Hi, we need a four-wheel-drive pool cleaning robot for a brand that sells only online. Its customers have private pools up to 2.5 m deep, chlorinated or salt, in full sun. It has to scrub and vacuum the floor and climb the walls. On the floor I want at least 12 m a minute, 14 m³ of water an hour, dirt held down to 100 microns and room for 4 litres of it. Emptying should take under a minute with wet hands, and whatever opens for that must stay shut against a 50 N tug.

It runs from the brand's existing poolside box, 30 V DC and 150 W at most, on a floating 8 mm cable with two power cores and one data core. The electrics must be IP68, and a child's finger (the 5.6 mm probe) mustn't get in at the water outlet. People haul these things out full of water, so the handle must take 200 N. They'll drag it by the cable just as hard. To fit the brand's carton it can be 530 x 470 x 310 mm and 11 kg at most, without the cable, and it has to survive an 80 cm drop in that carton. Every return eats the margin, so worn brushes and tyres should be changed at home.

We're planning 40,000 a year, at a works cost under 150 euros without box and cable. We're an injection moulder with hand assembly. We have no press that shoots two materials, and I don't want gluing or potting on the line.

**Design reasoning**

## What the water and the customer load

- **On a wall** the robot must carry its wet weight. Foam floats high in the body should leave it about 0.4 kg heavy, or 4 N; this is an estimate.
- **At 2.5 m** the electrics see 0.025 N/mm².
- **At the handle**, 200 N is the 9.5 kg robot plus about 11 kg of water, so the body must also drain.
- **In the carton**, the tyres should take the blows. They stand outermost at the front, the back and both sides, but at the front by only 0.7 mm, so the handle needs a pad in the carton too.

## Choosing the layout

| Question | Chosen | Alternative | Why it loses |
|---|---|---|---|
| Drive | One gearmotor a side, geared to both its wheels | Four gearmotors | Two more at 0.51 kg bring 9.5 kg to 10.5 of the 11 allowed, and add two sealed shafts |
| Jet | Rearward, 40° above level | Square to the floor | See below: it leaves the wet weight to friction |
| Filter | Rigid cage, lifted out at the top | Bag under the belly | A wet 9.5 kg robot must be turned over to empty it |
| Electrics | One sealed block | A can for each motor and the board | 3 shafts, 4 covers and 7 cable entries to seal, against 3 shafts, 1 cover and 1 socket |

## One jet that pumps and climbs

The pump should move 16 m³/h, or 4.4 l/s; this estimate is still to be tested. Through 37 cm² of open grille that is 1.2 m/s and 4.4 x 1.2 = 5.3 N of thrust. At 40°, 4.1 N pushes the robot up the wall and 3.4 N presses the wheels on. A jet square to the wall would need friction of 4 / 5.3 = 0.75. At 60% pump power, the lowest wall setting, the tilted jet needs about 0.5.

The 80 mm propeller has a pitch of 30 mm. At 2,800 rpm it would move 24 m³/h without slip, so the 14 asked for allows two fifths to be lost. It runs about 1.5 mm inside its guide.

## Wheels, gears and brush

A 20-tooth pinion drives 116 teeth inside the wheel, a ratio of 5.8. The wheels turn at 25 rpm on a 100 mm radius, or 15.7 m/min. A 32-tooth gear, a 56-tooth idler and a second 32-tooth gear bring the same speed to the front wheel. Its ring turns the brush through 28 teeth at 104 rpm, so the tips move at twice the ground speed. The brush is split, because the sides turn at different speeds in a bend.

| Axis | Needs | Motor gives | What carries it |
|---|---|---|---|
| Wheels, each side | About 0.4 N·m for 4 N wet weight and 4.5 N drag (1.1 x 500 x 0.12 m² x 0.26²), before brush friction | 2.6 N·m rated, 6.1 peak | At peak 6.1 / 0.087 = 70 N on a pinion tooth; 70 / (12 x 1.5 x 0.32) = 12 MPa |
| Propeller | About 0.18 N·m with a clean filter | 0.27 N·m rated | Ball bearings in the motor |

The gears are acetal, as nylon would swell and jam the train. Each double gear has a 34 mm journal in the side cover, right beside its pinion, so it doesn't hang on its shaft.

Without a two-material press, the tyres are separate. Six keys drive them, and twelve barbs on the rim stop a swollen tyre from walking off. One wheel and one tyre fit all corners, which serves the cost.

## From the slot to the filter

The mouth is 245 x 30 mm and narrows to 196 x 20, where 16 m³/h runs at 1.1 m/s and carries sand up. The cage and its domed top hold about 5 litres behind 1,229 cm² of mesh panels. A rubber flap keeps the dirt in when the pump stops. The shell closes the tub, so the pump draws through the mouth. Two flaps in the tail let the water out on lifting.

Two of the lid's posts have rubber tips that press the canister down. Without them it could lift by 0.3 mm, off the duct or at its top's front edge, and let dirt past the mesh. The rising water lifts it with 4.4 x 1.1 = 5 N, and a full mesh with about 39 cm² x 0.2 N/cm² = 8 N, which is an estimate. Each tip is 8 mm long and squeezed by 1.5, of which 1.3 is left once the lid has risen by the hook's 0.2 mm of play. In soft EPDM of 1.7 N/mm² it then gives 1.7 x 50 x 1.3 / 8 = 14 N.

## Sealed block, lid and handle

Each shaft has two lip seals in a carrier whose O-ring is squeezed 24%. The cover's gasket is squeezed 23%, and at depth the water pushes the cover shut with 0.025 x 79 x 251 = 500 N.

The whole button lies ahead of the latch's pivot, so a downward press anywhere on it unlatches the lid. The hook bears square to the line from the pivot, so a pull on the lid doesn't turn it.

The handle's underside hangs on four M5 bolts through the cheeks. The pull passes 20 mm from their middle, and each pair is 14 mm apart. That puts 200 x 20 / (2 x 14) = 143 N on a front bolt, and about 180 N with its share of the pull. On 5 x 2.6 mm of wall this is 14 MPa, without help from the shell.

## Materials and processes

At 40,000 a year moulds pay for nearly everything. Ribs and bores get a draft of 0.01, outer walls 0.018.

| Pieces | Material | Process and what it asks |
|---|---|---|
| Chassis, side covers, shell, lid, handle underside, grille, wheels | ASA, for the sun | Injection moulded; walls mostly 2.5 to 3.2 mm; slides for the chassis' sides, brush bay and tail |
| Motor housing and cover, propeller | PP-GF30 | Injection moulded; the gasket groove has no parting line across it |
| Bottom plate, canister and its top | PP | Injection moulded; the canister frames are shot over the mesh |
| Gears, bushes, latch, hinge blocks, seal carriers, clamp, skid, hub caps | Acetal | Injection moulded; gear teeth taper in opposite directions |
| Brush carriers, flow guide | ABS | Injection moulded |
| Tyres; brush mats | TPU; TPE | Injection moulded |
| Windows | Acrylic | Injection moulded, welded by ultrasound |
| Floats | Closed-cell foam | Moulded, pushed on pegs |
| Flaps; gasket and post tips | EPDM | Die-cut and heat-staked; pressed |
| Mesh | Polyester fabric | Die-cut |
| Axles | Stainless 316, for salt | Headed, thread rolled |
| Latch spring | Stainless 316 | Coiled |
| Control board | FR4 | Etched and soldered |

Staking, welding and snaps keep glue off the line.

## Bought parts, cable and current

Motors, seals, O-rings, connectors, gland, pins and screws are bought. The motors are brushed: cheaper than brushless, but their brushes wear, and the maker must still state their life. The cable enters behind the handle, passes a toothed clamp on the right wall and ends in a sealed plug on the block. The controller holds the three motors' sum at 4.8 A, or 144 W, by cutting the pump's duty.

## Assembly and service

The block is built first and lowered into the chassis. Handle, brush and gears follow, then side covers and wheels. The canister drops in, the shell goes on with its lid, and the bottom plate and brush mats come last. Mats unhook by pinching their seam. A wheel comes off with a 6 mm key once its cap is prised out.

## Check against the brief

| Target | Verdict |
|---|---|
| 530 x 470 x 310 mm | Met: 474 x 426 x 277 |
| 11 kg | Met: 9.5 kg |
| 12 m/min | Met: 15.7 at rated speed |
| 14 m³/h; climbing walls | To be tested; estimated 16 |
| Scrubbing | To be tested; the blades' tips only just reach the floor, and must grow if they scrub too weakly |
| 100 microns; 4 litres | 100 microns to be tested: the mesh holds them, and the rubber tips press the canister down with 28 N against about 13 N of lift. The test must show that its edges then shut tightly enough, and that the latch still closes and opens easily; 4 litres met, with about 5 |
| Emptying in a minute | To be tested |
| 50 N tug on the lid | To be tested; about 10 MPa in the hook, which also carries 24 N from the canister's rubber tips |
| 30 V, 150 W | To be tested; the limit is set at 144 W |
| 8 mm, three-core cable | Met: clamp and gland are drawn for 8 mm, and plug and socket have three poles |
| IP68 at 2.5 m | To be tested |
| 5.6 mm finger probe | To be tested; the outlet gaps are at most 5.4 mm, and three cross-bars keep the bars from giving under a push. They leave 20 mm of a bar free, which 10 N sideways bends by 10 x 20³ / (192 x 2,200 x 2.2) = 0.09 mm. With one cross-bar it would be 40 mm and 0.7, and two bars could let the probe through |
| 200 N on handle, and on cable | Both to be tested |
| 80 cm drop | To be tested; a 30 mm foam pad in the carton, which isn't in the model yet, must guard the crest, as no tyre does, and another the handle; 277 + 30 mm stay within the 310 |
| Sun, chlorine, salt | To be tested; ASA for most of the outside, and 316 for the fasteners and the latch spring, as salt may pit 304 |
| Home repair | To be tested; the brush mats must come out when pinched, and the hub caps when prised. The caps' barbs slope at 45° behind, as square ones might break, and a 6 mm notch lets a screwdriver in, as the gap round the caps is only 0.4 mm; whether they still hold with that slope has to be tested. The tyres must come off over the rim's barbs, 1.5 mm high and square behind; if hands can't do it, these need a slope too |
| No two-material shots, glue or potting | Met: each moulding is one shot, some over mesh, and nothing is glued or potted |
| 150 euros | Not costed; parts, moulds and labour must be added up before release. Served by two drive motors, brushed motors, and shared wheels, hinge blocks and seal carriers |

Other trade-offs: the gears run in pool water, so sand will wear them; their life is open until a run in sandy water shows it. There are no encoders, so the robot can't measure its path. With both drives at their peak, the pump keeps only about 70% of its speed, or 11 m³/h. Whether the flow may drop below 14 for the half second until the drives back off must be asked of the buyer.

design.py (build123d, millimetres) builds the pieces and their assembly, and ends with product, the parts list, where each made piece names the folder of its shop programs. Its other words: bodies: what moves as one, the first standing still; joins: how the copies of a body hold; joints: a tree, each at 0 in the pose drawn; stops: copies that meet at the end of a range; couples: gears, screws, belts and cables; rolls: how it runs on the floor; springs: their two ends; cables: drawn only; order: each copy with the way it comes from, and how far; show: about six seconds of the product at work; along: threaded on before the wire is fixed; limbs: a latch, tab or flap that bends as part of its piece; yearly: how many are made in a year; spec: the ratings, loads, sizes and flows of such a product; drives: what moves each axis. Part 1 of 4:

FILE: design.py
"""Corded four-wheel-drive pool cleaning robot. x runs rearward from the front axle, z up from the pool floor; the left side is -y."""

import functools
import math

from build123d import *


# Moulding
WALL = 2.5  # covers
SHELL_WALL = 3.2  # the melt runs from the crest to the middle of the handle
STOUT = 3  # chassis, wheels and motor block
DRAFT = 0.01  # ribs, bosses and bores, as a slope
LEAN = 0.018  # outer walls, as a slope
SHUT_OFF = 0.06  # where the halves of a mould meet, as a slope
COVE = 1.5  # radius of inside corners
BOSS, PILOT, CLEAR, WELL = 9, 3.4, 4.6, 9.4  # for thread-forming screws 4.2
SMALL_BOSS, SMALL_PILOT, SMALL_CLEAR, SMALL_WELL = 7.4, 2.8, 3.9, 7.6  # for thread-forming screws 3.5

# Running gear
TYRE_R, TYRE_W, TREADS, TREAD_DEPTH = 100, 38, 18, 1.6
WHEELBASE = 274
WHEEL_Y = 175  # the wheels' inner faces
RIM_R, BEAD_R, RIM_TOP, RIM_PARTING = 92.5, 87, 33.5, 15
FRONT_SPOKE, REAR_SPOKE = 170, 103
SPOKE_POCKET = [(24, 0, 22), (82, -82), (135, 0), (82, 82)]
HUB_BORE, HUB_FROM, HUB_TO, BUSH_FLANGE, BUSH_R, BUSH_L = 16, -1.2, 26, 1.5, 10.5, 8
CAP_R, CAP_RIM = 14, 32.4
CAP_CATCH, CAP_LEG_W = 28, 5.2
AXLE_D, AXLE_JOURNAL, AXLE_THREAD, AXLE_BOSS = 12, 50.3, 13, 19.6
INSERT_D, INSERT_L, INSERT_MOUTH = 11, 12.7, 2.5  # M8
BRUSH_R, BRUSH_CORE_R, BRUSH_BLADES, BRUSH_FROM, BRUSH_TO = 50.5, 30, 24, 3, 138
BLADE_ROOT_T, BLADE_TIP_T, MAT_SEAM, MAT_SLOT = 2.2, 1.5, 2.4, 6.2
BRUSH_JOURNAL, BRUSH_FLATS, BRUSH_SOCKET, CENTRE_D, CENTRE_L = 20, 16, 122, 18, 40
CENTRE_PLAY, CENTRE_STOP_R = 1.5, 7.2  # of the centre bush at each end, and how far in the ribs reach that stop it
KEYS, KEY_W = 6, 2.2  # that drive the tyres
BARBS, BARB_R, BARB_W, BARB_FOOT, BARB_RAMP, BARB_PLAY = 12, 94.5, 10, 14, 20, 0.3  # on the rim, in pockets of the tyre

# Gearing
MODULE, BACKLASH = 1.5, 0.25
RING_TEETH = 116
PINION_TEETH, GEAR_TEETH, IDLER_TEETH, BRUSH_TEETH = 20, 32, 56, 28
TRAIN_Y, TRAIN_W, PINION_END = 146, 9, 188
SHAFT_D, SHAFT_FLAT, FLAT_L, PIN_BORE = 8, 3, 9, 8.2
JOURNAL_D, JOURNAL_PLAY, BEARING_D = 34.2, 0.3, 39.6  # where the double gears run in the side covers
FRONT_AXLE, REAR_AXLE = (0, TYRE_R), (WHEELBASE, TYRE_R)
TRAIN_STEP = MODULE * (GEAR_TEETH + IDLER_TEETH) / 2
PINION_REACH = MODULE * (RING_TEETH - PINION_TEETH) / 2
PINION_RISE = math.degrees(math.acos((WHEELBASE / 2 - TRAIN_STEP) / PINION_REACH))
TRAIN_Z = TYRE_R + PINION_REACH * math.sin(math.radians(PINION_RISE))
FRONT_GEAR, IDLER, DRIVE = [(WHEELBASE / 2 + k * TRAIN_STEP, TRAIN_Z) for k in (-1, 0, 1)]
BRUSH_REACH = MODULE * (RING_TEETH - BRUSH_TEETH) / 2
BRUSH_DIP = math.degrees(math.asin((TYRE_R - BRUSH_R) / BRUSH_REACH))  # so far under the front axle's level, the blades' tips sweep the floor
BRUSH = (-BRUSH_REACH * math.cos(math.radians(BRUSH_DIP)), TYRE_R - BRUSH_REACH * math.sin(math.radians(BRUSH_DIP)))

# Chassis and belly
SIDE_Y, SIDE_IN = 142, 138.3  # the side walls outside, and inside at the belly
BELLY_Z, DECK_Z = 25, 190
RIM_Z = DECK_Z - WALL
BELLY = [(60, BELLY_Z), (205, 41), (335, 64)]  # the belly rises toward the tail
DISC_R, DRUM_Y = 90, 172  # the disc behind each front wheel
NOSE_Z, CHEEK_ROUND, CHEEK_OUT = 152, 5, DRUM_Y - WALL - 0.2  # the shell meets cheeks and handle at NOSE_Z; the cheeks reach out to the discs
CHEEK = [(-71, BELLY_Z, 27), (-75, 90, 200), (-85, NOSE_Z - 0.2)]
NOSE_X, BAY_X, LIP_X, CHEEK_Y = -23, 11, 6.5, 138.6
MOUTH_X, MOUTH_W, MOUTH_L = 18, 245, 30
THROAT_X, THROAT_W, THROAT_L, THROAT_Z = 26, 196, 20, 66
TAIL_X, TAIL_Z, LEDGE_X, LEDGE_Z = 316, 168, 271, 80
FIN_Y, SKID_X, CLIP_HOLE = 76, 60, (10, 40)
SKID = [(-7.5, 12.5, 2), (5, 12, 10), (13, 3, 4)]
PANEL_X, PANEL_Y, PANEL_DEPTH = (14, 74), 133, 0.5  # the sunk field round the mouth
PLATE_X, PLATE_Y, PLATE_CORNERS, LOBE_X, LOBE_W = 78, 148, (16, 22), 296, 76
# A scoop at the plate's tail: its guide points (x, z) between two scoops, and in its middle
LOBE = [((287, 63), (287, 63)), ((293, 61), (294, 62)), ((295, 56), (295, 51)), ((300, 56), (303, 49)), ((304, 61), (310, 52)), ((307, 68), (313, 63)), ((313, 76), (315, 74)), ((315, 85), (316, 85))]
KEEL_Y, KEEL_END, COVER_SEAM_X = (-24, -8, 8, 24), 280, 80
PLATE_FRONT_SCREW, PLATE_REAR_SCREW, PLATE_SEAT_Z = (92, 141.2), (287, 113), 34
SHELL_SCREW = (249, 150)  # the nose is held by the handle's screws
COVER_SCREWS, COVER_SEAT_Y = [(-40, 138), (36, 52), (238, 150), (298, 140)], 155
GLAND_Y, GLAND_Z, GLAND_D, GLAND_RISE = 82, 163, 16, 0  # M16 x 1.5
GLAND_FLATS, GUSSET_STEP = 20, 34
CABLE_D, CLAMP_X, CLAMP_L, CLAMP_H, CLAMP_SCREW, CLAMP_BITE = 8, 72, 22, 11.5, 9.5, 1.2
DRAIN_Y, DRAIN_W, DRAIN_Z, DRAIN_H, DRAIN_PEG_Z, DRAIN_PEG_STEP = 38, 44, 100, 20, 118, 18
FLAP_T, STUD_D, STUD_HOLE, STAKE_D, STAKE_H = 1.5, 4, 4.2, 8, 1.5

# Nose: half sections (x, y, z) from the skirt to the middle, which fan out from a level one to an upright one
NOSE = [[(-60, 169, 132), (-68, 169, 132), (-78, 169, 132), (-85, 168, 132), (-85, 157, 132), (-85, 141, 132), (-91, 112, 132), (-95, 80, 132), (-99, 35, 132)],
        [(-57, 169, 138), (-66, 169, 147), (-77, 169, 157), (-85, 168, 163), (-85, 157, 164), (-85, 141, 164), (-91, 112, 165), (-95, 80, 166), (-99, 35, 166)],
        [(-53, 169, 143), (-61, 169, 156), (-71, 169, 168), (-75, 166, 171), (-76, 158, 172), (-77, 140, 172), (-82, 112, 172), (-86, 80, 173), (-89, 35, 173)],
        [(-46, 169, 146), (-51, 169, 161), (-56, 169, 175), (-58, 165, 180), (-59, 156, 181), (-60, 138, 181), (-61, 112, 181), (-62, 80, 181), (-63, 35, 181)],
        [(-33, 169, 146), (-33, 169, 162), (-33, 169, 181), (-33, 164, 190), (-33, 155, 194), (-33, 138, 196), (-33, 115, 198), (-33, 88, 200), (-33, 42, 201)]]
# Hood: at each x the guide points (y, z) of half a section. Behind the lid it parts into a raised crest and two low fenders
HOOD = [(2, [(169, 160), (168, 187), (161, 203), (150, 211), (138, 217), (116, 223), (92, 228), (46, 233)]),
        (45, [(168, 150), (167, 184), (162, 210), (153, 222), (142, 233), (122, 241), (97, 249), (47, 254)]),
        (100, [(170, 125), (168, 178), (163, 212), (155, 228), (145, 241), (126, 251), (101, 260), (48, 267)]),
        (150, [(172, 140), (171, 180), (163, 212), (155, 229), (145, 243), (126, 254), (101, 264), (48, 271)]),
        (200, [(172, 170), (171, 202), (165, 212), (150, 224), (141, 245), (125, 255), (99, 264), (48, 271)]),
        (235, [(172, 185), (171, 214), (165, 222), (139, 226), (135, 252), (123, 259), (96, 265), (48, 271)]),
        (265, [(172, 190), (171, 217), (166, 225), (133, 226), (131, 257), (122, 262), (93, 267), (47, 271)]),
        (300, [(172, 185), (171, 214), (166, 222), (132, 223), (130, 261), (121, 266), (91, 274), (45, 280)]),
        (345, [(172, 165), (171, 193), (166, 202), (131, 206), (128, 262), (119, 268), (89, 278), (45, 285)]),
        (385, [(171, 135), (170, 163), (165, 173), (130, 180), (126, 262), (117, 268), (87, 279), (45, 286)])]
HOOD_FOOT = 105
HOOD_PLAN = [(-110, 185), (352, 185), (369, 150, 20)]
# The shell's lower edge: behind the front wheel's disc, down to the waist, and over the rear wheel
FENDER = [(28, 183, 50), (76, 146, 50), (100, 117, 6), (152, 171, 200), (222, 211, 110), (295, 214, 100)]
SKIRT = [(-115, 95), (-115, NOSE_Z), (-51, NOSE_Z, 6), (-39, 180, 12), *FENDER, (375, 156), (375, 95)]
HAND_OPENING, HAND_ROUND = [(-71, -100, 17), (-81, 0, 650), (-71, 100, 17), (-30, 100, 17), (-30, -100, 17)], 4.5
LID_REAR, LID_Y, LID_CORNER, LID_GAP, HINGE_GAP = 228, 150, 24, 0.8, 1.9
LID_FRONT = [(-21, 62, 70), (22, LID_Y, 40)]
LID_NOSE = (-36, 31.3, 40)  # it overhangs the hand opening, where the fingers lift it
WINDOW = [(34, 116, 2), (58, 138, 30), (125, 142, 200), (190, 129, 1.5), (110, 123, 300)]
WINDOW_LAP, LID_LEDGE, LEDGE_GAP, LID_EDGE_ROUND = 3, 4, 0.3, 0.6
SPIGOT_T, SPIGOT_Z, SPIGOT_GAP, TONGUE_W = 1.7, 181, 0.4, 34
HINGE, HINGE_Y, LID_OPEN = (240, 259), 45, 100
HINGE_PIN, LUG_W, LUG_DROP, BLOCK_HOLES, BLOCK_UNDER, BLOCK_TOP, BLOCK_KEEL = 4, 4, 8.5, (15, 27), -5, -2, -12
LATCH, LATCH_BLOCK_Y, LATCH_SWING = (12, 226), 17, 9  # the pivot lies behind the whole button
CATCH_X, CATCH_LAP, CATCH_SLOPE = 2.5, 3, 0.28  # the catch is square to the line from the pivot, so a pull doesn't open it
BUTTON = [(6.4, 1), (6, 30, 3), (-7, 26, 18), (-17, 9, 8)]
BUTTON_AT, BUTTON_SLOPE = (-6, 223), 42
SPRING_D, SPRING_WIRE, SPRING_FITTED, SPRING_FREE, SPRING_COILS = 8, 0.7, 16, 22, 7  # about 10 N in the middle of the button
SPRING_X, SPRING_Z, SPRING_PEG = LATCH[0] + 21, LATCH[1] + 0.5, 6.25
LID_POST, CANISTER_POST = (4, 84), (38, 60)
TIP_FREE, TIP_FITTED = 8, 6.5  # the rubber tips of the canister's posts, of 40 Shore A, press with about 14 N each once the lid has risen by the hook's play
# The floats leave the robot about 0.4 kg heavy in water, with its buoyancy above its weight
LID_FLOAT, LID_FLOAT_X, LID_FLOAT_Y, LID_FLOAT_Z, LID_FLOAT_TOP = (143, 56), (58, 219), 128, 225, 254
TAIL_FLOAT, TAIL_FLOAT_X, TAIL_FLOAT_W, TAIL_FLOAT_Z, TAIL_FLOAT_H = (288, 97), (-25, 31), 62, 99, 122
FLOAT_PEG, LID_PEG_STEP, TAIL_PEG_STEP = 10, 70, 24

# Side cover: a dished panel. It swells toward disc, sill and rear wheel, each (by how much, fully at what distance, over what width)
FLANK_Y, FLANK_X, FLANK_TOP, TOP_RIM_Y = 163, range(30, 391, 10), 235, 157
TO_DISC, TO_SILL, TO_WHEEL = (9, 93, 28), (4, 8, 44), (5, 100, 32)
WHEEL_WELL_R, WHEEL_WELL_Y = 93, 161
# The chamfer under its fender, which widens rearward and runs out in the wheel well: its edge (x, z) outside the disc's plane, and behind the dish
CHAMFER_OUT, CHAMFER_IN = [(70, 82), (150, 164, 200), (226, 208, 20), (262, 160)], [(75, 77), (154, 146, 200), (216, 184, 20), (250, 150)]
ROLL = [(18, -4), (11, -2), (4, 0), (0.5, 3), (0, 8)]  # guide points of the lower edge: how far in, and how high over the belly

# Handle: the shell is its top. The underside is an arch (y, z) over the brush, with a lip in front of a sunk soffit
BOW_X, BOW_R, HANDLE_REAR, HANDLE_FOOT, HANDLE_SUMP = -99.3, 700, -49, 110, 134.5
LIP_ARCH, SOFFIT_ARCH, LIP_BACK, LIP_R = [(136, 136, 30), (0, 143, 700)], [(137.2, 141, 25), (0, 148, 700)], -94.4, 520
HANDLE_RIBS, HANDLE_RIB_T, HANDLE_RIB_Y = [(6.5, 160.5), (11, 164.5), (15.5, 167)], 2.4, 122  # how far behind the front, and how high
HANDLE_SCREW, HANDLE_SEAT = (-83.5, 80), NOSE_Z + 0.5
HANDLE_BOLTS, HAUL_ANGLE = [(-71, NOSE_Z), (-57, NOSE_Z)], 48  # the hand pulls so far forward of upright
NUT_FLATS, NUT_H, NUT_PLAY = 8, 4.7, 0.3  # ISO 4032 M5

# Motor block, in its own frame: z along the pump's axis from the drive axis, y across
PUMP_TILT = 40
BLOCK_X, BLOCK_Y, BLOCK_H, TOWER_R, TOWER_TOP = 36.5, 123, 30, 33.6, 95
FLANGE_X, FLANGE_Y, FLANGE_SCREW_X, FLANGE_SCREW_Y = 53, 132, 48.5, (-116, -58, 0, 58, 116)
TRAY_Z, FLANGE_UNDER = -48, -35.7
GASKET_D, GROOVE_W, GROOVE_DEPTH, GASKET_X, GASKET_Y, GASKET_R = 3.5, 4.4, 2.7, 39.7, 125.7, 9
MOTOR_PILOT, MOTOR_PILOT_L, MOTOR_PCD = 16, 5.6, 28  # the pilot passes the wall and centres the seal carrier
LAND_X, LAND_W = 11.5, 9  # two lands without draft seat each gearbox, under its screws
EAR_R, EAR_Z, EAR_T, EAR_END, EAR_TURN, NOSE_D, NOSE_TOP, SEAL_SEAT = 29.5, 7.5, 4.5, 35, 25, 21.6, 19.5, 5.5
SEAL_D, SEAL_W, ORING_D, ORING_CORD, ORING_GROOVE, ORING_WIDE = 16, 5, 38, 2.5, 1.9, 3.6
ORING_SEAT, ORING_BORE = [(ORING_D + ORING_CORD + way * ORING_GROOVE) / 2 for way in (-1, 1)]
BLOCK_MOUNTS = [(32, 3), (-32, -3)]
DRIVE_SHAFT, PUMP_SHAFT = 57, 48
SOCKET_Y, TURRET_TOP, PLUG_Z = 84, 44, 62
BOARD_SIZE, BOARD_CORNER, BOARD_T, BOARD_Z, BOARD_HOLE, DESICCANT_Y = (56, 150), 3, 1.6, -39, (23, 70), -98
PROPELLER_R, PROPELLER_Z, PROPELLER_HUB, PROPELLER_PITCH, BLADE_SWEEP, BLADE_ROOT = 40, 124, 16, 30, 66, 6.5
GUIDE_R, GUIDE_FROM, GUIDE_TO, GUIDE_LEG, GUIDE_FOOT = 41.2, 112, 161, (18, 52), 39
TAIL_FACE, GRILLE_SIZE, GRILLE_SCREW_Y = 165, (100, 150), 55
GRILLE_BARS, GRILLE_PITCH, GRILLE_BAR = 12, 6.4, 1.7  # the slots stop a child's finger of 5.6
GRILLE_CROSS_BARS, GRILLE_CROSS_PITCH = 3, 20  # they keep a push from spreading the bars

# Canister
FRAME, MESH_T, MESH_LAP = 2.2, 0.3, 4.5  # the lap leaves 2.7 in the mould, which is larger by the frame's shrinkage
CANISTER_X, CANISTER_Y, CANISTER_CORNER, CANISTER_FLOOR, CANISTER_RIM = 21, 122, 22, 42, 200
SUMP_X, SUMP_REAR, KNEE, SHOULDER = 62, 135, (136, 132), (192, 180)
INLET_PEG_X, INLET_PEG_Y, FLAP_OPEN, CANISTER_DOME = 55, range(-90, 91, 30), 70, 18
RAIL_W, RAIL_Y, RAIL_GUIDE_Z = 2.2, 127, 84
TAB_X, TAB_W, TAB_LIP, BARB_Z, BARB_OUT, GRIP_X, GRIP_H = 112, 22, 6.4, 178, 1.6, (62, 182), 27

BLOCK = Pos(DRIVE[0], 0, DRIVE[1]) * Rot(0, 90 - PUMP_TILT, 0)
ACROSS = Plane.XZ  # sketches in (x, z), heights outward on the left side
ALONG = Plane.YZ  # sketches in (y, z), heights along x
LEVEL = Plane.XY
SIDES = (-1, 1)
CUT, KEEP = Mode.SUBTRACT, Mode.INTERSECT


def polar(r, angle, about=(0, 0)):
    return about[0] + r * math.cos(math.radians(angle)), about[1] + r * math.sin(math.radians(angle))


def outline(points):
    """A closed outline through (u, v), or (u, v, radius) where the corner is round."""
    corners = []
    for k, point in enumerate(points):
        here = Vector(*point[:2])
        back, on = [(Vector(*p[:2]) - here).normalized() for p in (points[k - 1], points[(k + 1) % len(points)])]
        radius, half = point[2] if len(point) > 2 else 0, math.radians(back.get_angle(on)) / 2
        run = radius / math.tan(half)
        corners.append((here + back * run, here + (back + on).normalized() * (radius / math.sin(half) - radius), here + on * run) if radius else (here,))
    edges = []
    for corner, following in zip(corners, corners[1:] + corners[:1]):
        if len(corner) > 1:
            edges.append(Edge.make_three_point_arc(*corner))
        if (corner[-1] - following[0]).length > 1e-5:
            edges.append(Edge.make_line(corner[-1], following[0]))
    return Wire(edges)


def grown(points, by):
    """The same outline with every side moved outward."""
    if not by:
        return points
    way = math.copysign(1, sum(a[0] * b[1] - a[1] * b[0] for a, b in zip(points, points[1:] + points[:1])))
    moved = []
    for k, point in enumerate(points):
        here = Vector(*point[:2])
        into, out = (here - Vector(*points[k - 1][:2])).normalized(), (Vector(*points[(k + 1) % len(points)][:2]) - here).normalized()
        there = here + Vector(into.Y + out.Y, -into.X - out.X) * (way * by / (1 + into.dot(out)))
        radius = [max(point[2] + by * math.copysign(1, way * into.cross(out).Z), 0.3)] if len(point) > 2 and point[2] else []
        moved.append((there.X, there.Y, *radius))
    return moved


def both_sides(half):
    """A whole plan from its half at +y."""
    return half + [(p[0], -p[1], *p[2:]) for p in half[::-1]]


def oblong(u0, u1, v0, v1, radius=0):
    return [(u0, v0, radius), (u1, v0, radius), (u1, v1, radius), (u0, v1, radius)]


def centred(u, v, radius=0, at=(0, 0)):
    return oblong(at[0] - u / 2, at[0] + u / 2, at[1] - v / 2, at[1] + v / 2, radius)


def hexagon(flats, turn=0, at=(0, 0)):
    return [polar(flats / math.sqrt(3), turn + 60 * k, at) for k in range(6)]


def sketch(points, plane=LEVEL, height=0):
    return plane.offset(height) * Face(outline(points))


def blend(plane, first, start, last, end):
    """A solid with straight walls between two outlines."""
    return Solid.make_loft([plane.offset(start) * outline(first), plane.offset(end) * outline(last)], ruled=True)


def prism(plane, points, start, end, draft=0):
    """An outline drawn from one height to another; it narrows on the way by the slope of its draft."""
    if draft:
        return blend(plane, points, start, grown(points, -draft * abs(end - start)), end)
    return Solid.extrude(sketch(points, plane, start), plane.z_dir * (end - start))


def peg(plane, at, d, start, end, draft=DRAFT):
    """A round boss or core pin of diameter d at its start."""
    base = Plane(plane.from_local_coords((*at, start)), x_dir=plane.x_dir, z_dir=plane.z_dir * math.copysign(1, end - start))
    length = abs(end - start)
    return Solid.make_cone(d / 2, d / 2 - draft * length, length, base) if draft else Solid.make_cylinder(d / 2, length, base)


def turned(points):
    """The half section (r, z) of a round piece."""
    return sketch(points, Plane.XZ)


def paired(*solids):
    """The solids and their mirror images on the other side."""
    return [*solids, *(solid.mirror(Plane.XZ) for solid in solids)]


def rib(profile, thickness, half, draft=DRAFT):
    """A side profile (x, z) drawn to both sides of y = thickness, for a mould that parts there."""
    return [prism(ACROSS, profile, -thickness, -thickness + way * half, draft) for way in SIDES]


def studs(plane, places, face, length):
    """Studs that a rubber flap is laid on."""
    return [peg(plane, at, STUD_D, face, face + length) for at in places]


def stake_heads(plane, places, face):
    """The studs' ends, melted down over the flap."""
    return [peg(plane, at, STAKE_D, face + FLAP_T, face + FLAP_T + STAKE_H, 0) for at in places]


def flatted(d, flat, both=False):
    """The section of a shaft with a flat toward +x, or with two."""
    rise = math.sqrt(d * d / 4 - flat * flat)
    if both:
        edges = [Edge.make_line((s * flat, -rise), (s * flat, rise)) for s in SIDES] + [Edge.make_three_point_arc((-flat, s * rise), (0, s * d / 2), (flat, s * rise)) for s in SIDES]
    else:
        edges = [Edge.make_line((flat, -rise), (flat, rise)), Edge.make_three_point_arc((flat, rise), (-d / 2, 0), (flat, -rise))]
    return Face(Wire(edges))


def toothed(count, height, thinner=0, ring=False):
    """Involute teeth of 20 degrees with one on +x, every face taken back by thinner; with ring, the room inside inner teeth."""
    pitch = MODULE * count / 2
    base = pitch * math.cos(math.radians(20))
    root, tip = [pitch + MODULE * k - thinner for k in ((-0.95, 1.25) if ring else (-1.25, 1))]
    involute = lambda r: math.sqrt(r * r / base**2 - 1) - math.acos(base / r)
    thickness = math.pi * MODULE / 2 + BACKLASH / 2 * (1 if ring else -1) - 2 * thinner
    half = lambda r: math.degrees(thickness / 2 / pitch + involute(pitch) - involute(max(r, base)))
    start, edges = max(root, base), []
    for k in range(count):
        at = lambda r, side, tooth=k: (*polar(r, tooth * 360 / count + side * half(r)), height)
        for side in SIDES:
            edges.append(Edge.make_three_point_arc(at(start, side), at(pitch, side), at(tip, side)))
            if start > root:
                edges.append(Edge.make_line(at(root, side), at(start, side)))
        edges += [Edge.make_line(at(tip, -1), at(tip, 1)), Edge.make_line(at(root, 1), at(root, -1, k + 1))]
    return Face(Wire(edges))


def flowing(points):
    """A smooth curve from the first point to the last that the others guide."""
    spans = len(points) - 3
    return Edge.make_bspline(points, [0] * 3 + list(range(spans + 1)) + [spans] * 3, 3)


def rounded_off(points):
    """Twice the guide points, with every corner between them cut."""
    return [points[0], *(a + (b - a) * t for a, b in zip(points, points[1:]) for t in (0.25, 0.75)), points[-1]]


def sunk(net, wall):
    """A net of guide points, row by row, moved into its body by a wall's thickness."""
    near = lambda line, k: line[min(k + 1, len(line) - 1)] - line[max(k - 1, 0)]
    columns = list(zip(*net))
    return [[point + near(columns[k], i).cross(near(row, k)).normalized() * wall for k, point in enumerate(row)] for i, row in enumerate(net)]


def closed(curve, *corners):
    """A curve that straight lines close, through more corners if there are any."""
    way = [curve @ 1, *corners, curve @ 0]
    return Wire([curve, *(Edge.make_line(a, b) for a, b in zip(way, way[1:]))])


def coved(solid, pick, radius=COVE):
    """The solid with those edges rounded whose middle pick chooses."""
    return solid.solid().fillet(radius, [edge for edge in solid.edges() if pick(edge @ 0.5)])


def rooted(wall, floor):
    """A wall and the floor that it stands on as one solid, with a cove where they meet."""
    return coved(wall + floor, lambda at: wall.distance_to(at) < 0.01 and floor.distance_to(at) < 0.01)


def belly_z(x):
    (x0, z0), (x1, z1) = BELLY[:2] if x < BELLY[1][0] else BELLY[1:]
    return z0 + (z1 - z0) * (x - x0) / (x1 - x0)


def side_in(z):
    """How far out the inside of the chassis' side wall is at a height."""
    return SIDE_IN + DRAFT * (z - BELLY_Z)


def seen_across(place, x, z):
    """Where a point of a leaning frame lies in the side view."""
    point = (place * Pos(x, 0, z)).position
    return point.X, point.Z


# Wheels


def spoke_pockets(by):
    """The three hollows between the spokes, wider by so much."""
    floor, mouth = grown(SPOKE_POCKET, by - 4), grown(SPOKE_POCKET, by + 4)
    return [Rot(Z=60 + 120 * k) * blend(LEVEL, floor, 20, mouth, 40) for k in range(3)]


def spoke_star(profile, by, radius):
    """The three spokes, narrower by so much, with their upper edges rounded."""
    disc, pockets = Solid.revolve(turned(profile), 360, Axis.Z), spoke_pockets(by)
    on_pocket = lambda at: any(pocket.distance_to(at) < 0.01 for pocket in pockets)
    return coved(disc - pockets, lambda at: at.Z > 27 - by and math.hypot(at.X, at.Y) < 79 and on_pocket(at), radius)


def spoke_groove(by):
    """The lens-shaped groove along a spoke."""
    radius, middle, floor = 230, 54, 30.8
    path = Axis((middle, 0, floor + radius), (0, 1, 0))
    groove = Solid.revolve(Pos(middle, 0, 0) * sketch([(0, floor - by * 1.2), (7 + by, floor + 7), (-7 - by, floor + 7)], ALONG), 14.4, path).rotate(path, -7.2)
    return groove.rotate(Axis((middle, 0, floor), (0, 1, 0)), 6.3)


def make_wheel():
    """Dished wheel with three raised spokes outside and the ring of teeth inside. The tyre is pushed on over the rim's barbs."""
    web = [(0, 29.5), (20, 29.5), (79, 24.5)]
    spokes = [(0, 36), (20, 36), (50, 34, 250), (84.5, 29)]
    lowered = lambda points: [(p[0], p[1] - STOUT, *p[2:]) for p in points]
    underside = [*lowered(web), (83, 23.5)]
    with BuildPart() as wheel:
        add(spoke_star([(0, 20), *spokes, (84.5, 20)], 0, STOUT))
        with PolarLocations(0, 3):
            add(spoke_groove(0), mode=CUT)
        revolve(turned([(0, 1), *web, (83, 27.5, 3), (84.3, 37, 1), (BEAD_R - 0.2, 37, 0.6), (BEAD_R + 0.1, 26.5), (89.9, 26.5), (90.1, RIM_TOP),
                        (RIM_R - 0.6, RIM_TOP), (RIM_R, RIM_TOP - 0.6), (RIM_R + 0.5, RIM_PARTING), (RIM_R + 0.1, 1)]), Axis.Z)
        revolve(turned([(0, 33), (20.5, 33), (20.5, 35), (18, 37.4, 2), (0, 37.4)]), Axis.Z)
        with BuildPart(mode=CUT):
            add(spoke_star([(0, 19), *lowered(spokes[:-1]), (79.5, 26.7), (80.5, 19)], STOUT, COVE))
            with PolarLocations(0, 3):
                add(spoke_groove(WALL), mode=CUT)
            with BuildPart():
                loft([toothed(RING_TEETH, 0, -0.07, ring=True), toothed(RING_TEETH, 23.5, 0.15, ring=True)], ruled=True, clean=False)
                revolve(turned([*underside, (0, RIM_TOP)]), Axis.Z, mode=CUT)
            revolve(turned([(0, 0), *underside, (83.3, 0)]), Axis.Z)
        revolve(turned([(0, HUB_FROM), (BUSH_R, HUB_FROM), (11, HUB_TO - WALL), (CAP_R + 2.6, HUB_TO - WALL), (CAP_R + 2.8, 34), (0, 34)]), Axis.Z)
        with PolarLocations(0, 3):
            add(blend(LEVEL, oblong(9.5, 14, -0.8, 0.8), 6, oblong(9.5, 36, -1.1, 1.1), 33))
        revolve(turned([(0, -2), (HUB_BORE / 2 + 1.3, -2), (HUB_BORE / 2, HUB_FROM + 0.5), (HUB_BORE / 2 - 0.17, RIM_PARTING), (HUB_BORE / 2, HUB_TO - 0.5), (HUB_BORE / 2 + 0.5, HUB_TO),
                        (CAP_R + 0.1, HUB_TO), (CAP_R + 0.3, 38), (0, 38)]), Axis.Z, mode=CUT)
        add(cap_windows(), mode=CUT)
        with PolarLocations(0, KEYS):
            add(prism(LEVEL, oblong(BEAD_R - 1, RIM_R - 1.5, -KEY_W / 2, KEY_W / 2), 26, RIM_TOP - 0.5, DRAFT))
        with PolarLocations(0, BARBS, 180 / BARBS):
            add(tyre_barb(0))
    return wheel.part


def tyre_barb(play):
    """A barb on the rim, ramped toward the outside; with play, its pocket in the tyre."""
    plan = lambda r, narrower: oblong(RIM_R - 1, r, -BARB_W / 2 - 2 * play + narrower, BARB_W / 2 + 2 * play - narrower)
    levels = ((BARB_FOOT - play, plan(BARB_R - 0.1, 0.1)), (RIM_PARTING + play, plan(BARB_R, 0)), (BARB_RAMP + 3 * play, plan(RIM_R - 0.5, 0.5)))
    return Solid.make_loft([LEVEL.offset(z) * outline(points) for z, points in levels], ruled=True)


def cap_windows():
    """Openings in the hub's recess, whose upper edges the cap's barbs catch."""
    return [Rot(Z=60 + 120 * k) * prism(LEVEL, oblong(11.8, 17.6, -3.5, 3.5), HUB_TO - STOUT, CAP_CATCH, DRAFT) for k in range(3)]


def make_tyre():
    """Soft tyre with a beaded centre band and pairs of ribs on both shoulders. A notched lip under its bead takes the wheel's keys, and pockets in its bore the rim's barbs."""
    middle, step = TYRE_W / 2, 360 / TREADS
    scallop = [(-11.5, 22), (-11.5, 3.5), (-8.5, 3.5, 2), (-5, 9, 5), (5, 9, 5), (8.5, 3.5, 2), (11.5, 3.5), (11.5, 22)]
    with BuildPart() as tyre:
        revolve(turned([(RIM_R + 0.6, 0), (RIM_R - 0.2, 1), (RIM_R - 0.3, RIM_TOP), (89.9, RIM_TOP), (89.7, 29), (BEAD_R + 0.3, 29), (BEAD_R, RIM_TOP), (BEAD_R, TYRE_W, 1), (97.5, TYRE_W, 5),
                        (TYRE_R - 0.3, 30, 8), (TYRE_R, middle), (TYRE_R - 0.3, 7, 8), (98, 0, 3)]), Axis.Z)
        pockets = [Rot(Z=k * 360 / KEYS) * prism(LEVEL, centred(4, KEY_W + 0.6, 0, (BEAD_R + 1.5, 0)), 28, RIM_TOP - 0.2, DRAFT) for k in range(KEYS)]
        for side in SIDES:
            place = lambda points: [(p[0], middle + side * p[1], *p[2:]) for p in points]
            for turn, shape, floor in ((0, scallop, TYRE_R - TREAD_DEPTH - 0.6), (step / 2, oblong(-3, 3, 3.5, 22), TYRE_R - TREAD_DEPTH)):
                pocket = prism(ALONG, place(shape), floor, TYRE_R + 1)
                pockets += [Rot(Z=turn + k * step) * pocket for k in range(TREADS)]
        add(pockets, mode=CUT)
        with PolarLocations(0, BARBS, 180 / BARBS):
            add(tyre_barb(BARB_PLAY), mode=CUT)
    return tyre.part


def cap_wedges(inner, foot):
    """Where the cap's three legs stand. They narrow toward their barbs."""
    return [Rot(Z=60 + 120 * k) * prism(LEVEL, oblong(inner, CAP_R + 4, -CAP_LEG_W / 2, CAP_LEG_W / 2), CAP_RIM + 1.5, foot, SHUT_OFF) for k in range(3)]


def make_hub_cap():
    """Cap over the axle's head. Its barbs slope behind, so that a screwdriver in the notch prises them out."""
    with BuildPart() as cap:
        revolve(turned([(0, 37.6), (6, 37.6, 16), (CAP_R - 0.3, 34.4), (CAP_R - 0.2, CAP_RIM), (CAP_R - 1.7, CAP_RIM), (CAP_R - 1.8, 33.3), (5.6, 35.8, 14), (0, 35.8)]), Axis.Z)
        leg = [(CAP_R - 1.6, 33.4), (CAP_R - 1.4, 24.6), (CAP_R - 0.4, 24.6), (CAP_R + 0.6, CAP_CATCH - 0.9), (CAP_R + 0.6, CAP_CATCH - 0.6),
               (CAP_R - 0.15, CAP_CATCH + 0.15), (CAP_R - 0.2, CAP_RIM), (CAP_R - 0.8, 33.4)]
        add([Solid.revolve(turned(leg), 360, Axis.Z) & wedge for wedge in cap_wedges(CAP_R - 4, 24)])
        add(prism(LEVEL, oblong(CAP_R - 3, CAP_R + 1, -3, 3), CAP_RIM - 1, 37, -DRAFT), mode=CUT)
    return cap.part


def make_wheel_bush():
    with BuildPart() as bush:
        bore, seat = AXLE_D / 2 + 0.1, HUB_BORE / 2 + 0.04
        revolve(turned([(bore + 0.4, -BUSH_FLANGE), (BUSH_R, -BUSH_FLANGE), (BUSH_R, 0), (seat, 0), (seat - 0.07, BUSH_L - 1), (seat - 0.5, BUSH_L), (bore, BUSH_L), (bore + 0.09, 0.4 - BUSH_FLANGE)]), Axis.Z)
    return bush.part


AXLE_HEAD_D, AXLE_HEAD_H, AXLE_KEY, AXLE_KEY_DEPTH = 20, 5, 6, 4
AXLE_PROFILE = [(0, -AXLE_JOURNAL - AXLE_THREAD), (3.2, -AXLE_JOURNAL - AXLE_THREAD), (4, 0.8 - AXLE_JOURNAL - AXLE_THREAD), (4, -AXLE_JOURNAL),
                (AXLE_D / 2 - 0.4, -AXLE_JOURNAL), (AXLE_D / 2, 0.4 - AXLE_JOURNAL), (AXLE_D / 2, 0), (AXLE_HEAD_D / 2, 0), (AXLE_HEAD_D / 2, AXLE_HEAD_H - 1),
                (AXLE_HEAD_D / 2 - 1, AXLE_HEAD_H), (0, AXLE_HEAD_H)]


def make_axle():
    """Shoulder bolt: the wheel runs on its journal. Its shoulder seats on a steel insert of the chassis with 8 N m, so no plastic is clamped."""
    with BuildPart() as axle:
        revolve(turned(AXLE_PROFILE), Axis.Z)
        with BuildSketch(LEVEL.offset(AXLE_HEAD_H)):
            RegularPolygon(AXLE_KEY / 2, 6, major_radius=False)
        extrude(amount=-AXLE_KEY_DEPTH, mode=CUT)
    return axle.part


# Brush and gears: z is the distance from the robot's middle


MAT_ENDS, BLADE_STEP = (BRUSH_FROM + 0.5, BRUSH_TO - 1.5), 360 / BRUSH_BLADES


def make_brush_mat():
    """Bladed mat that is wrapped round the carrier; the barbed lips of its seam hook into the carrier's slot, which drives it, and come out when they are pinched."""
    (start, end), r = MAT_ENDS, BRUSH_CORE_R
    section = lambda less: [(r + 1, less - BLADE_ROOT_T / 2), (BRUSH_R + 1, less - BLADE_TIP_T / 2), (BRUSH_R + 1, BLADE_TIP_T / 2 - less), (r + 1, BLADE_ROOT_T / 2 - less)]
    taper = Solid.make_loft([LEVEL.offset(z) * outline(section(less)) for z, less in ((start, 0.3), ((start + end) / 2, 0), (end, 0.3))], ruled=True)
    blade = [(r, start + 1), (BRUSH_R - 8, start + 3), (BRUSH_R, start + 11), (BRUSH_R, end - 11), (BRUSH_R - 8, end - 3), (r, end - 1)]
    seam, slot = MAT_SEAM / 2, MAT_SLOT / 2
    lip = [(r + 1.5, 0), (r + 1.5, slot), (r - 3, slot), (r - 3, slot + seam), (r - 3.7, slot + seam), (r - 5.8, slot - 0.7), (r - 5.8, 0)]
    with BuildPart() as mat:
        revolve(turned(oblong(r, r + WALL, start, end)), Axis.Z)
        with PolarLocations(0, BRUSH_BLADES - 1, BLADE_STEP, 360 - BLADE_STEP):
            add([prism(LEVEL, oblong(r - 1, r + WALL + 1, -1.8, 1.8), z, z + way * 3, LEAN) for z, way in ((start, 1), (end, -1))], mode=CUT)
        with PolarLocations(0, BRUSH_BLADES, BLADE_STEP / 2):
            add(prism(ACROSS, blade, -2, 2) & taper)
        add(paired(prism(LEVEL, lip, start, end)))
        add(prism(LEVEL, both_sides([(r - 7, seam - 0.2), (r + WALL + 1, seam)]), start, end), mode=CUT)
    return mat.part


CARRIER_WEB = 70
PINION_GATE_R, GATE_RELIEF = 6.6, 0.8  # a groove in the carrier's seat clears the stub of the pinion's gate


def make_brush_carrier():
    """Drum on a middle web, with a slot for the mat's lips. Its hub takes the pinion's flats at the outer end and the centre bush at the inner, where three ribs stop it."""
    r, web = BRUSH_CORE_R, CARRIER_WEB
    with BuildPart() as carrier:
        revolve(turned([(r, BRUSH_FROM), (r + 0.7, web), (r, BRUSH_TO), (r - 1.8, BRUSH_TO), (r - 2.5, web + 1.3, 1.2), (13.2, web + 1.3, 1.2), (12.5, BRUSH_TO), (0, BRUSH_TO),
                        (0, BRUSH_FROM), (11.3, BRUSH_FROM), (12, web - 1.3, 1.2), (r - 2.5, web - 1.3, 1.2), (r - 1.8, BRUSH_FROM)]), Axis.Z)
        revolve(turned([(0, BRUSH_FROM), (CENTRE_D / 2 + 0.8, BRUSH_FROM), (CENTRE_D / 2 + 0.3, BRUSH_FROM + 0.5), (CENTRE_D / 2 - 0.8, BRUSH_SOCKET - STOUT),
                        (BOSS / 2, BRUSH_SOCKET - STOUT), (BOSS / 2 - 0.2, BRUSH_SOCKET - 15), (0, BRUSH_SOCKET - 15)]), Axis.Z, mode=CUT)
        with PolarLocations(0, 3):
            add(prism(LEVEL, oblong(CENTRE_STOP_R, CENTRE_D / 2 + 1, -0.6, 0.6), CENTRE_L / 2 + CENTRE_PLAY, BRUSH_SOCKET - STOUT, -DRAFT))
        loft([LEVEL.offset(BRUSH_SOCKET) * flatted(BRUSH_JOURNAL - 0.5, BRUSH_FLATS / 2 + 0.05, True), LEVEL.offset(BRUSH_TO) * flatted(BRUSH_JOURNAL - 0.1, BRUSH_FLATS / 2 + 0.25, True)], ruled=True, mode=CUT)
        add(peg(LEVEL, (0, 0), PILOT, BRUSH_SOCKET, BRUSH_SOCKET - 14, 0), mode=CUT)
        with BuildPart(mode=CUT):
            add(peg(LEVEL, (0, 0), 2 * PINION_GATE_R + 2.8, BRUSH_SOCKET, BRUSH_SOCKET - GATE_RELIEF, 0.1))
            add(peg(LEVEL, (0, 0), 2 * PINION_GATE_R - 2.8, BRUSH_SOCKET, BRUSH_SOCKET - GATE_RELIEF, -0.1), mode=CUT)
        add([prism(LEVEL, oblong(r - 4, r + 2, -MAT_SLOT / 2, MAT_SLOT / 2), web, end, -DRAFT) for end in (BRUSH_FROM, BRUSH_TO)], mode=CUT)
        add(prism(LEVEL, centred(4, MAT_SLOT + MAT_SEAM + 0.6, 0, (r - 4.9, 0)), web - 3, web + 3), mode=CUT)
    return carrier.part


def make_centre_bush():
    with BuildPart() as bush:
        r, end = CENTRE_D / 2, CENTRE_L / 2
        revolve(turned([(r, 0), (r - 0.2, end - 1), (r - 0.7, end), (r - 2.4, end), (r - 2.6, 0), (r - 2.4, -end), (r - 0.7, -end), (r - 0.2, 1 - end)]), Axis.Z)
    return bush.part


def make_brush_pinion():
    """Pinion inside the front wheel, with a hollow shaft that runs in the chassis and ends in two flats."""
    face, r, rim = DRUM_Y + 1, BRUSH_JOURNAL / 2, MODULE * (BRUSH_TEETH / 2 - 1.25) - 2.2
    with BuildPart() as pinion:
        loft([toothed(BRUSH_TEETH, face), toothed(BRUSH_TEETH, PINION_END, 0.14)], ruled=True, clean=False)
        add(peg(LEVEL, (0, 0), BRUSH_JOURNAL + 0.4, face, BRUSH_TO + 0.2))
        loft([LEVEL.offset(BRUSH_TO + 0.2) * flatted(BRUSH_JOURNAL - 0.36, BRUSH_FLATS / 2 + 0.16, True), LEVEL.offset(BRUSH_SOCKET) * flatted(BRUSH_JOURNAL - 0.66, BRUSH_FLATS / 2, True)], ruled=True)
        revolve(turned([(0, BRUSH_SOCKET - 1), (CLEAR / 2, BRUSH_SOCKET - 1), (CLEAR / 2, BRUSH_SOCKET + STOUT), (6.2, BRUSH_SOCKET + STOUT), (6.35, BRUSH_TO), (r - 3, BRUSH_TO + 3),
                        (r - 2.6, face + STOUT), (rim, face + STOUT, COVE), (rim + 0.2, PINION_END), (0, PINION_END)]), Axis.Z, mode=CUT)
    return pinion.part


GEAR_WEB, GEAR_SEAT = TRAIN_Y + TRAIN_W - WALL, BLOCK_Y - STOUT + DRIVE_SHAFT


def double_gear():
    """A gear of the side train, a journal that runs in the side cover, and right beyond it the pinion for a wheel's ring. The hub is still solid."""
    top, neck, r = TRAIN_Y + TRAIN_W, DRUM_Y + 0.5, JOURNAL_D / 2 - WALL
    with BuildPart() as gear:
        loft([toothed(GEAR_TEETH, TRAIN_Y, -0.02), toothed(GEAR_TEETH, top, 0.07)], ruled=True, clean=False)
        add(peg(LEVEL, (0, 0), JOURNAL_D, top, neck))
        loft([toothed(PINION_TEETH, neck, -0.07), toothed(PINION_TEETH, PINION_END, 0.08)], ruled=True, clean=False)
        with BuildPart(mode=CUT):
            revolve(turned([(0, TRAIN_Y), (20, TRAIN_Y), (19.9, GEAR_WEB), (r, GEAR_WEB), (r - 0.2, neck - WALL), (7, neck - WALL), (6.8, GEAR_WEB), (0, GEAR_WEB)]), Axis.Z)
            with PolarLocations(0, 3):
                add(prism(LEVEL, oblong(5.5, r + 1, -1, 1), neck, GEAR_WEB + 1, DRAFT), mode=CUT)
        revolve(turned([(7, neck), (10.9, neck), (11.1, PINION_END), (0, PINION_END), (0, GEAR_SEAT + WALL), (6.9, GEAR_SEAT + WALL)]), Axis.Z, mode=CUT)
        add(peg(LEVEL, (0, 0), 4.6, GEAR_SEAT, GEAR_SEAT + WALL, LEAN), mode=CUT)
    return gear.part


def make_drive_gear():
    """The double gear on the two flats of the motor's shaft."""
    start = GEAR_SEAT - FLAT_L
    with BuildPart() as gear:
        add(double_gear())
        r = SHAFT_D / 2
        revolve(turned([(0, GEAR_WEB), (r + 0.8, GEAR_WEB), (r + 0.35, GEAR_WEB + 0.5), (r + 0.2, start), (0, start)]), Axis.Z, mode=CUT)
        loft([LEVEL.offset(start) * flatted(SHAFT_D + 0.34, SHAFT_FLAT + 0.15, True), LEVEL.offset(GEAR_SEAT) * flatted(SHAFT_D + 0.14, SHAFT_FLAT + 0.06, True)], ruled=True, mode=CUT)
    return gear.part


def make_front_gear():
    """The double gear whose inner end runs on a pin, and shuts the pin in."""
    with BuildPart() as gear:
        add(double_gear())
        r = PIN_BORE / 2
        revolve(turned([(0, GEAR_WEB), (r + 0.6, GEAR_WEB), (r + 0.18, GEAR_WEB + 0.5), (r, GEAR_SEAT - 5), (r, GEAR_SEAT), (0, GEAR_SEAT)]), Axis.Z, mode=CUT)
    return gear.part


IDLER_HUB, IDLER_GATE = (TRAIN_Y, 156.5), (12.5, 0)  # the gate has a pad of its own, clear of the hub's seat


def make_idler():
    """Its teeth taper against those of the double gears, so the flanks bear all across, with 0.35 of backlash."""
    top = TRAIN_Y + TRAIN_W
    with BuildPart() as idler:
        loft([toothed(IDLER_TEETH, TRAIN_Y, 0.07), toothed(IDLER_TEETH, top, -0.02)], ruled=True, clean=False)
        revolve(turned([(6.9, TRAIN_Y), (37.7, TRAIN_Y), (37.6, GEAR_WEB - 2), (7, GEAR_WEB - 2)]), Axis.Z, mode=CUT)
        add(peg(LEVEL, (0, 0), 75.4, top, top - 2), mode=CUT)
        add([peg(LEVEL, (0, 0), 14, top - 2, IDLER_HUB[1]), peg(LEVEL, IDLER_GATE, 3.2, GEAR_WEB - 2, TRAIN_Y, 0.06)])
        revolve(turned([(0, IDLER_HUB[0]), (PIN_BORE / 2 + 0.4, IDLER_HUB[0]), (PIN_BORE / 2 - 0.03, IDLER_HUB[0] + 0.4), (PIN_BORE / 2 + 0.07, IDLER_HUB[1]),
                        (0, IDLER_HUB[1])]), Axis.Z, mode=CUT)
    return idler.part


# Chassis, side covers and belly

TAIL = [(TAIL_X, LEDGE_Z), (TAIL_X, 125, STOUT), (362, TAIL_Z)]
PIN_FOOT, PIN_BOSS_Y = 140.5, {FRONT_GEAR: GEAR_WEB - 0.3, IDLER: IDLER_HUB[0] - 0.3}
IDLER_PIN_L = 20  # its outer end lies in the side cover
AXLE_SEAT = SIDE_Y + 10.5
DRAIN_STUDS = ALONG, [(side * DRAIN_Y + k * DRAIN_PEG_STEP, DRAIN_PEG_Z) for side in SIDES for k in (-1, 0, 1)], TAIL_X


def plate_plan(by=0, rear=TAIL_X + 1):
    """The bottom plate from below."""
    return grown(both_sides([(PLATE_X, PLATE_Y, PLATE_CORNERS[0]), (rear, PLATE_Y, PLATE_CORNERS[1])]), by)


def belly(lift=0):
    """All that lies above the belly, or so far above it."""
    return prism(ACROSS, [(BELLY[0][0], 200), *[(x, z + lift) for x, z in BELLY], (BELLY[2][0], 200)], -190, 190)


def plate_recess():
    """Where the bottom plate lies in the chassis and the side covers."""
    return prism(LEVEL, plate_plan(0.4, 360), 15, 70, DRAFT) - belly(WALL)


def front_wall(inside=0):
    """The wall behind and above the brush, from the belly up."""
    return [(BAY_X + inside * 1.25, BELLY_Z + STOUT), (BAY_X + inside * 0.95, 112 + inside * 0.4, 3 + inside), (NOSE_X + inside * 1.1, 146 + inside * 0.4, 6 - inside), (NOSE_X + inside * 0.95, 200)]


@functools.cache
def bay():
    """The room for the brush between the cheeks."""
    profile = [(-100, 15), (LIP_X, 15), (LIP_X, BELLY_Z + WALL), *front_wall(), (-100, 200)]
    room = prism(ACROSS, profile, -150, 150) & prism(ALONG, oblong(-CHEEK_Y, CHEEK_Y, 0, 220), BAY_X + 1, -100, -DRAFT)
    return coved(room, lambda at: abs(at.Y) > 130 and at.X > NOSE_X - 1 and 40 < at.Z < 199)


def side_room(wall=STOUT):
    """The room for the left gear train. What is left round it is the cheek's rim, which runs on along the belly to the side cover's seam."""
    (x0, z0, r0), (x1, z1, r1), (x2, z2) = CHEEK
    rim = [(COVER_SEAM_X, belly_z(COVER_SEAM_X) + wall), (BELLY[0][0], z0 + wall), (x0 + wall, z0 + wall, r0 - wall), (x1 + wall, z1, r1), (x2 + wall - 1.3, z2 + 8)]
    room = prism(ACROSS, [*rim, (x2 + wall - 1.3, 230), (400, 230), (400, -10), (COVER_SEAM_X, -10)], SIDE_Y, DRUM_Y + 30, -DRAFT)
    return coved(room, lambda at: at.Y > -SIDE_Y - 0.1 and at.X < COVER_SEAM_X - 1 and at.Z < z2)


def chassis_room():
    """The inside of the tub, with its open floor."""
    step = belly_z(PLATE_X) + 2 * WALL + 0.4
    profile = [(*front_wall(STOUT)[0], COVE + 0.1), *front_wall(STOUT)[1:], (391.4, 200), (TAIL_X - 2.6, 126.2, 6), (TAIL_X - 3.1, LEDGE_Z + STOUT, 2), (LEDGE_X - STOUT, LEDGE_Z + STOUT), (LEDGE_X - STOUT - 1.2, 15),
               (PLATE_X + 7.2, 15), (PLATE_X + 7, step + 0.8), (PLATE_X - 2.6, step), (PLATE_X - 3.2, belly_z(PLATE_X) + WALL, COVE), (BELLY[0][0], BELLY_Z + STOUT)]
    room = prism(ACROSS, profile, -150, 150) & prism(LEVEL, oblong(-60, 400, -side_in(10), side_in(10)), 10, 205, -DRAFT)
    return coved(room, lambda at: abs(at.Y) > 130 and at.Z < 199 and (at.X < BELLY[0][0] or at.X > LEDGE_X - 5))


def inlet_duct(wall=0):
    mouth, throat = centred(MOUTH_L, MOUTH_W, 4, (MOUTH_X + MOUTH_L / 2, 0)), centred(THROAT_L, THROAT_W, 4, (THROAT_X + THROAT_L / 2, 0))
    return blend(LEVEL, grown(mouth, wall), BELLY_Z + STOUT, grown(throat, wall), THROAT_Z)

def side_holes():
    """What passes through the left side wall."""
    holes = [peg(ACROSS, axle, INSERT_D - 0.08, 136, AXLE_SEAT, 0) for axle in (FRONT_AXLE, REAR_AXLE)]
    holes += [peg(ACROSS, BRUSH, BRUSH_JOURNAL + 0.7, DRUM_Y + 1, 136)]
    holes += [peg(ACROSS, seen_across(BLOCK, *at), CLEAR, 136, SIDE_Y, 0) for at in BLOCK_MOUNTS]
    holes += [peg(ACROSS, at, 5.5, 136, SIDE_Y, 0) for at in HANDLE_BOLTS]
    holes += [peg(ACROSS, axle, AXLE_D + 0.1, AXLE_SEAT, DRUM_Y, 0) for axle in (FRONT_AXLE, REAR_AXLE)]
    holes += [peg(ACROSS, at, SHAFT_D - 0.08, PIN_FOOT, end, 0) for at, end in PIN_BOSS_Y.items()]
    return holes + [peg(ACROSS, at, PILOT, SIDE_Y - 0.5, COVER_SEAT_Y, 0) for at in COVER_SCREWS]


def motor_slot():
    """The motor block's shafts come down this slot in the left side wall. Its round end locates the seal carrier's nose, and so the drive gear."""
    half = NOSE_D / 2 + 0.07
    way = [(DRIVE[0] - half, TRAIN_Z), (DRIVE[0] + half, TRAIN_Z), (DRIVE[0] + half + 2, 200), (DRIVE[0] - half - 2, 200)]
    return prism(ACROSS, way, 136, SIDE_Y + 1) + peg(ACROSS, DRIVE, 2 * half, 136, SIDE_Y + 1, 0)


def clamp_holes():
    """For the cable clamp's screws, in the right side wall."""
    return [peg(ACROSS, (CLAMP_X, GLAND_Z + way * CLAMP_SCREW), CLEAR, -136, -SIDE_Y, 0) for way in SIDES]


def gland_seat():
    """A hexagon collar that keeps the gland from turning, and two gussets behind the wall."""
    shape = lambda flats: hexagon(flats, -GLAND_RISE, (GLAND_Y, GLAND_Z))
    collar = prism(ALONG, shape(GLAND_FLATS + 2 * WALL), NOSE_X, NOSE_X - 4.5, LEAN) - prism(ALONG, shape(GLAND_FLATS + 0.2), NOSE_X, NOSE_X - 4.5, -DRAFT)
    gusset = prism(ACROSS, [(NOSE_X + 2, 180), (NOSE_X + 9, 180), (NOSE_X + 21, 150), (NOSE_X + 22, 125.5), (NOSE_X + 2, 147)], -120, 0)
    return [collar, *(gusset & prism(LEVEL, centred(80, 2.6, 0, (0, GLAND_Y + way * GUSSET_STEP / 2)), 125, 181, DRAFT) for way in SIDES)]


def mouth_panel():
    """The shallow field in the belly that holds the mouth, the fins and the skid."""
    (front, rear), z = PANEL_X, BELLY_Z + PANEL_DEPTH
    skin = [(0, 20), (0, z), (BELLY[0][0], z), (rear + 2, belly_z(rear + 2) + PANEL_DEPTH), (rear + 2, 20)]
    return prism(LEVEL, oblong(front, rear, -PANEL_Y, PANEL_Y, 10), 24, 28, 0.1) & prism(ACROSS, skin, -150, 150)


def drain_windows():
    return [prism(ALONG, centred(DRAIN_W, DRAIN_H, 3, (side * DRAIN_Y, DRAIN_Z)), TAIL_X + 1, TAIL_X - 5, LEAN) for side in SIDES]


def gland_hole():
    return peg(ALONG, (GLAND_Y, GLAND_Z), GLAND_D + 0.4, NOSE_X - 1, NOSE_X + 5)


def lug_holes():
    return paired(peg(LEVEL, SHELL_SCREW, CLEAR, RIM_Z, RIM_Z - STOUT, 0))


def boss_room():
    """Room for the boss of the plate's left front screw."""
    x = PLATE_FRONT_SCREW[0]
    return prism(ACROSS, [(x - 9, 20), (x + 9, 20), (x + 8.5, PLATE_SEAT_Z), (x - 8.5, PLATE_SEAT_Z)], 134, 150) & prism(LEVEL, plate_plan(0.2), 15, 40, DRAFT)


def belly_pilots():
    """Screw holes that open downward: the plate's four and the skid's."""
    holes = paired(peg(LEVEL, PLATE_FRONT_SCREW, PILOT, 28, PLATE_SEAT_Z + 14.5, 0), peg(LEVEL, PLATE_REAR_SCREW, PILOT, LEDGE_Z, LEDGE_Z + 14.5, 0))
    return holes + [peg(LEVEL, (SKID_X, 0), SMALL_PILOT, BELLY_Z, BELLY_Z + 11.5, 0)]
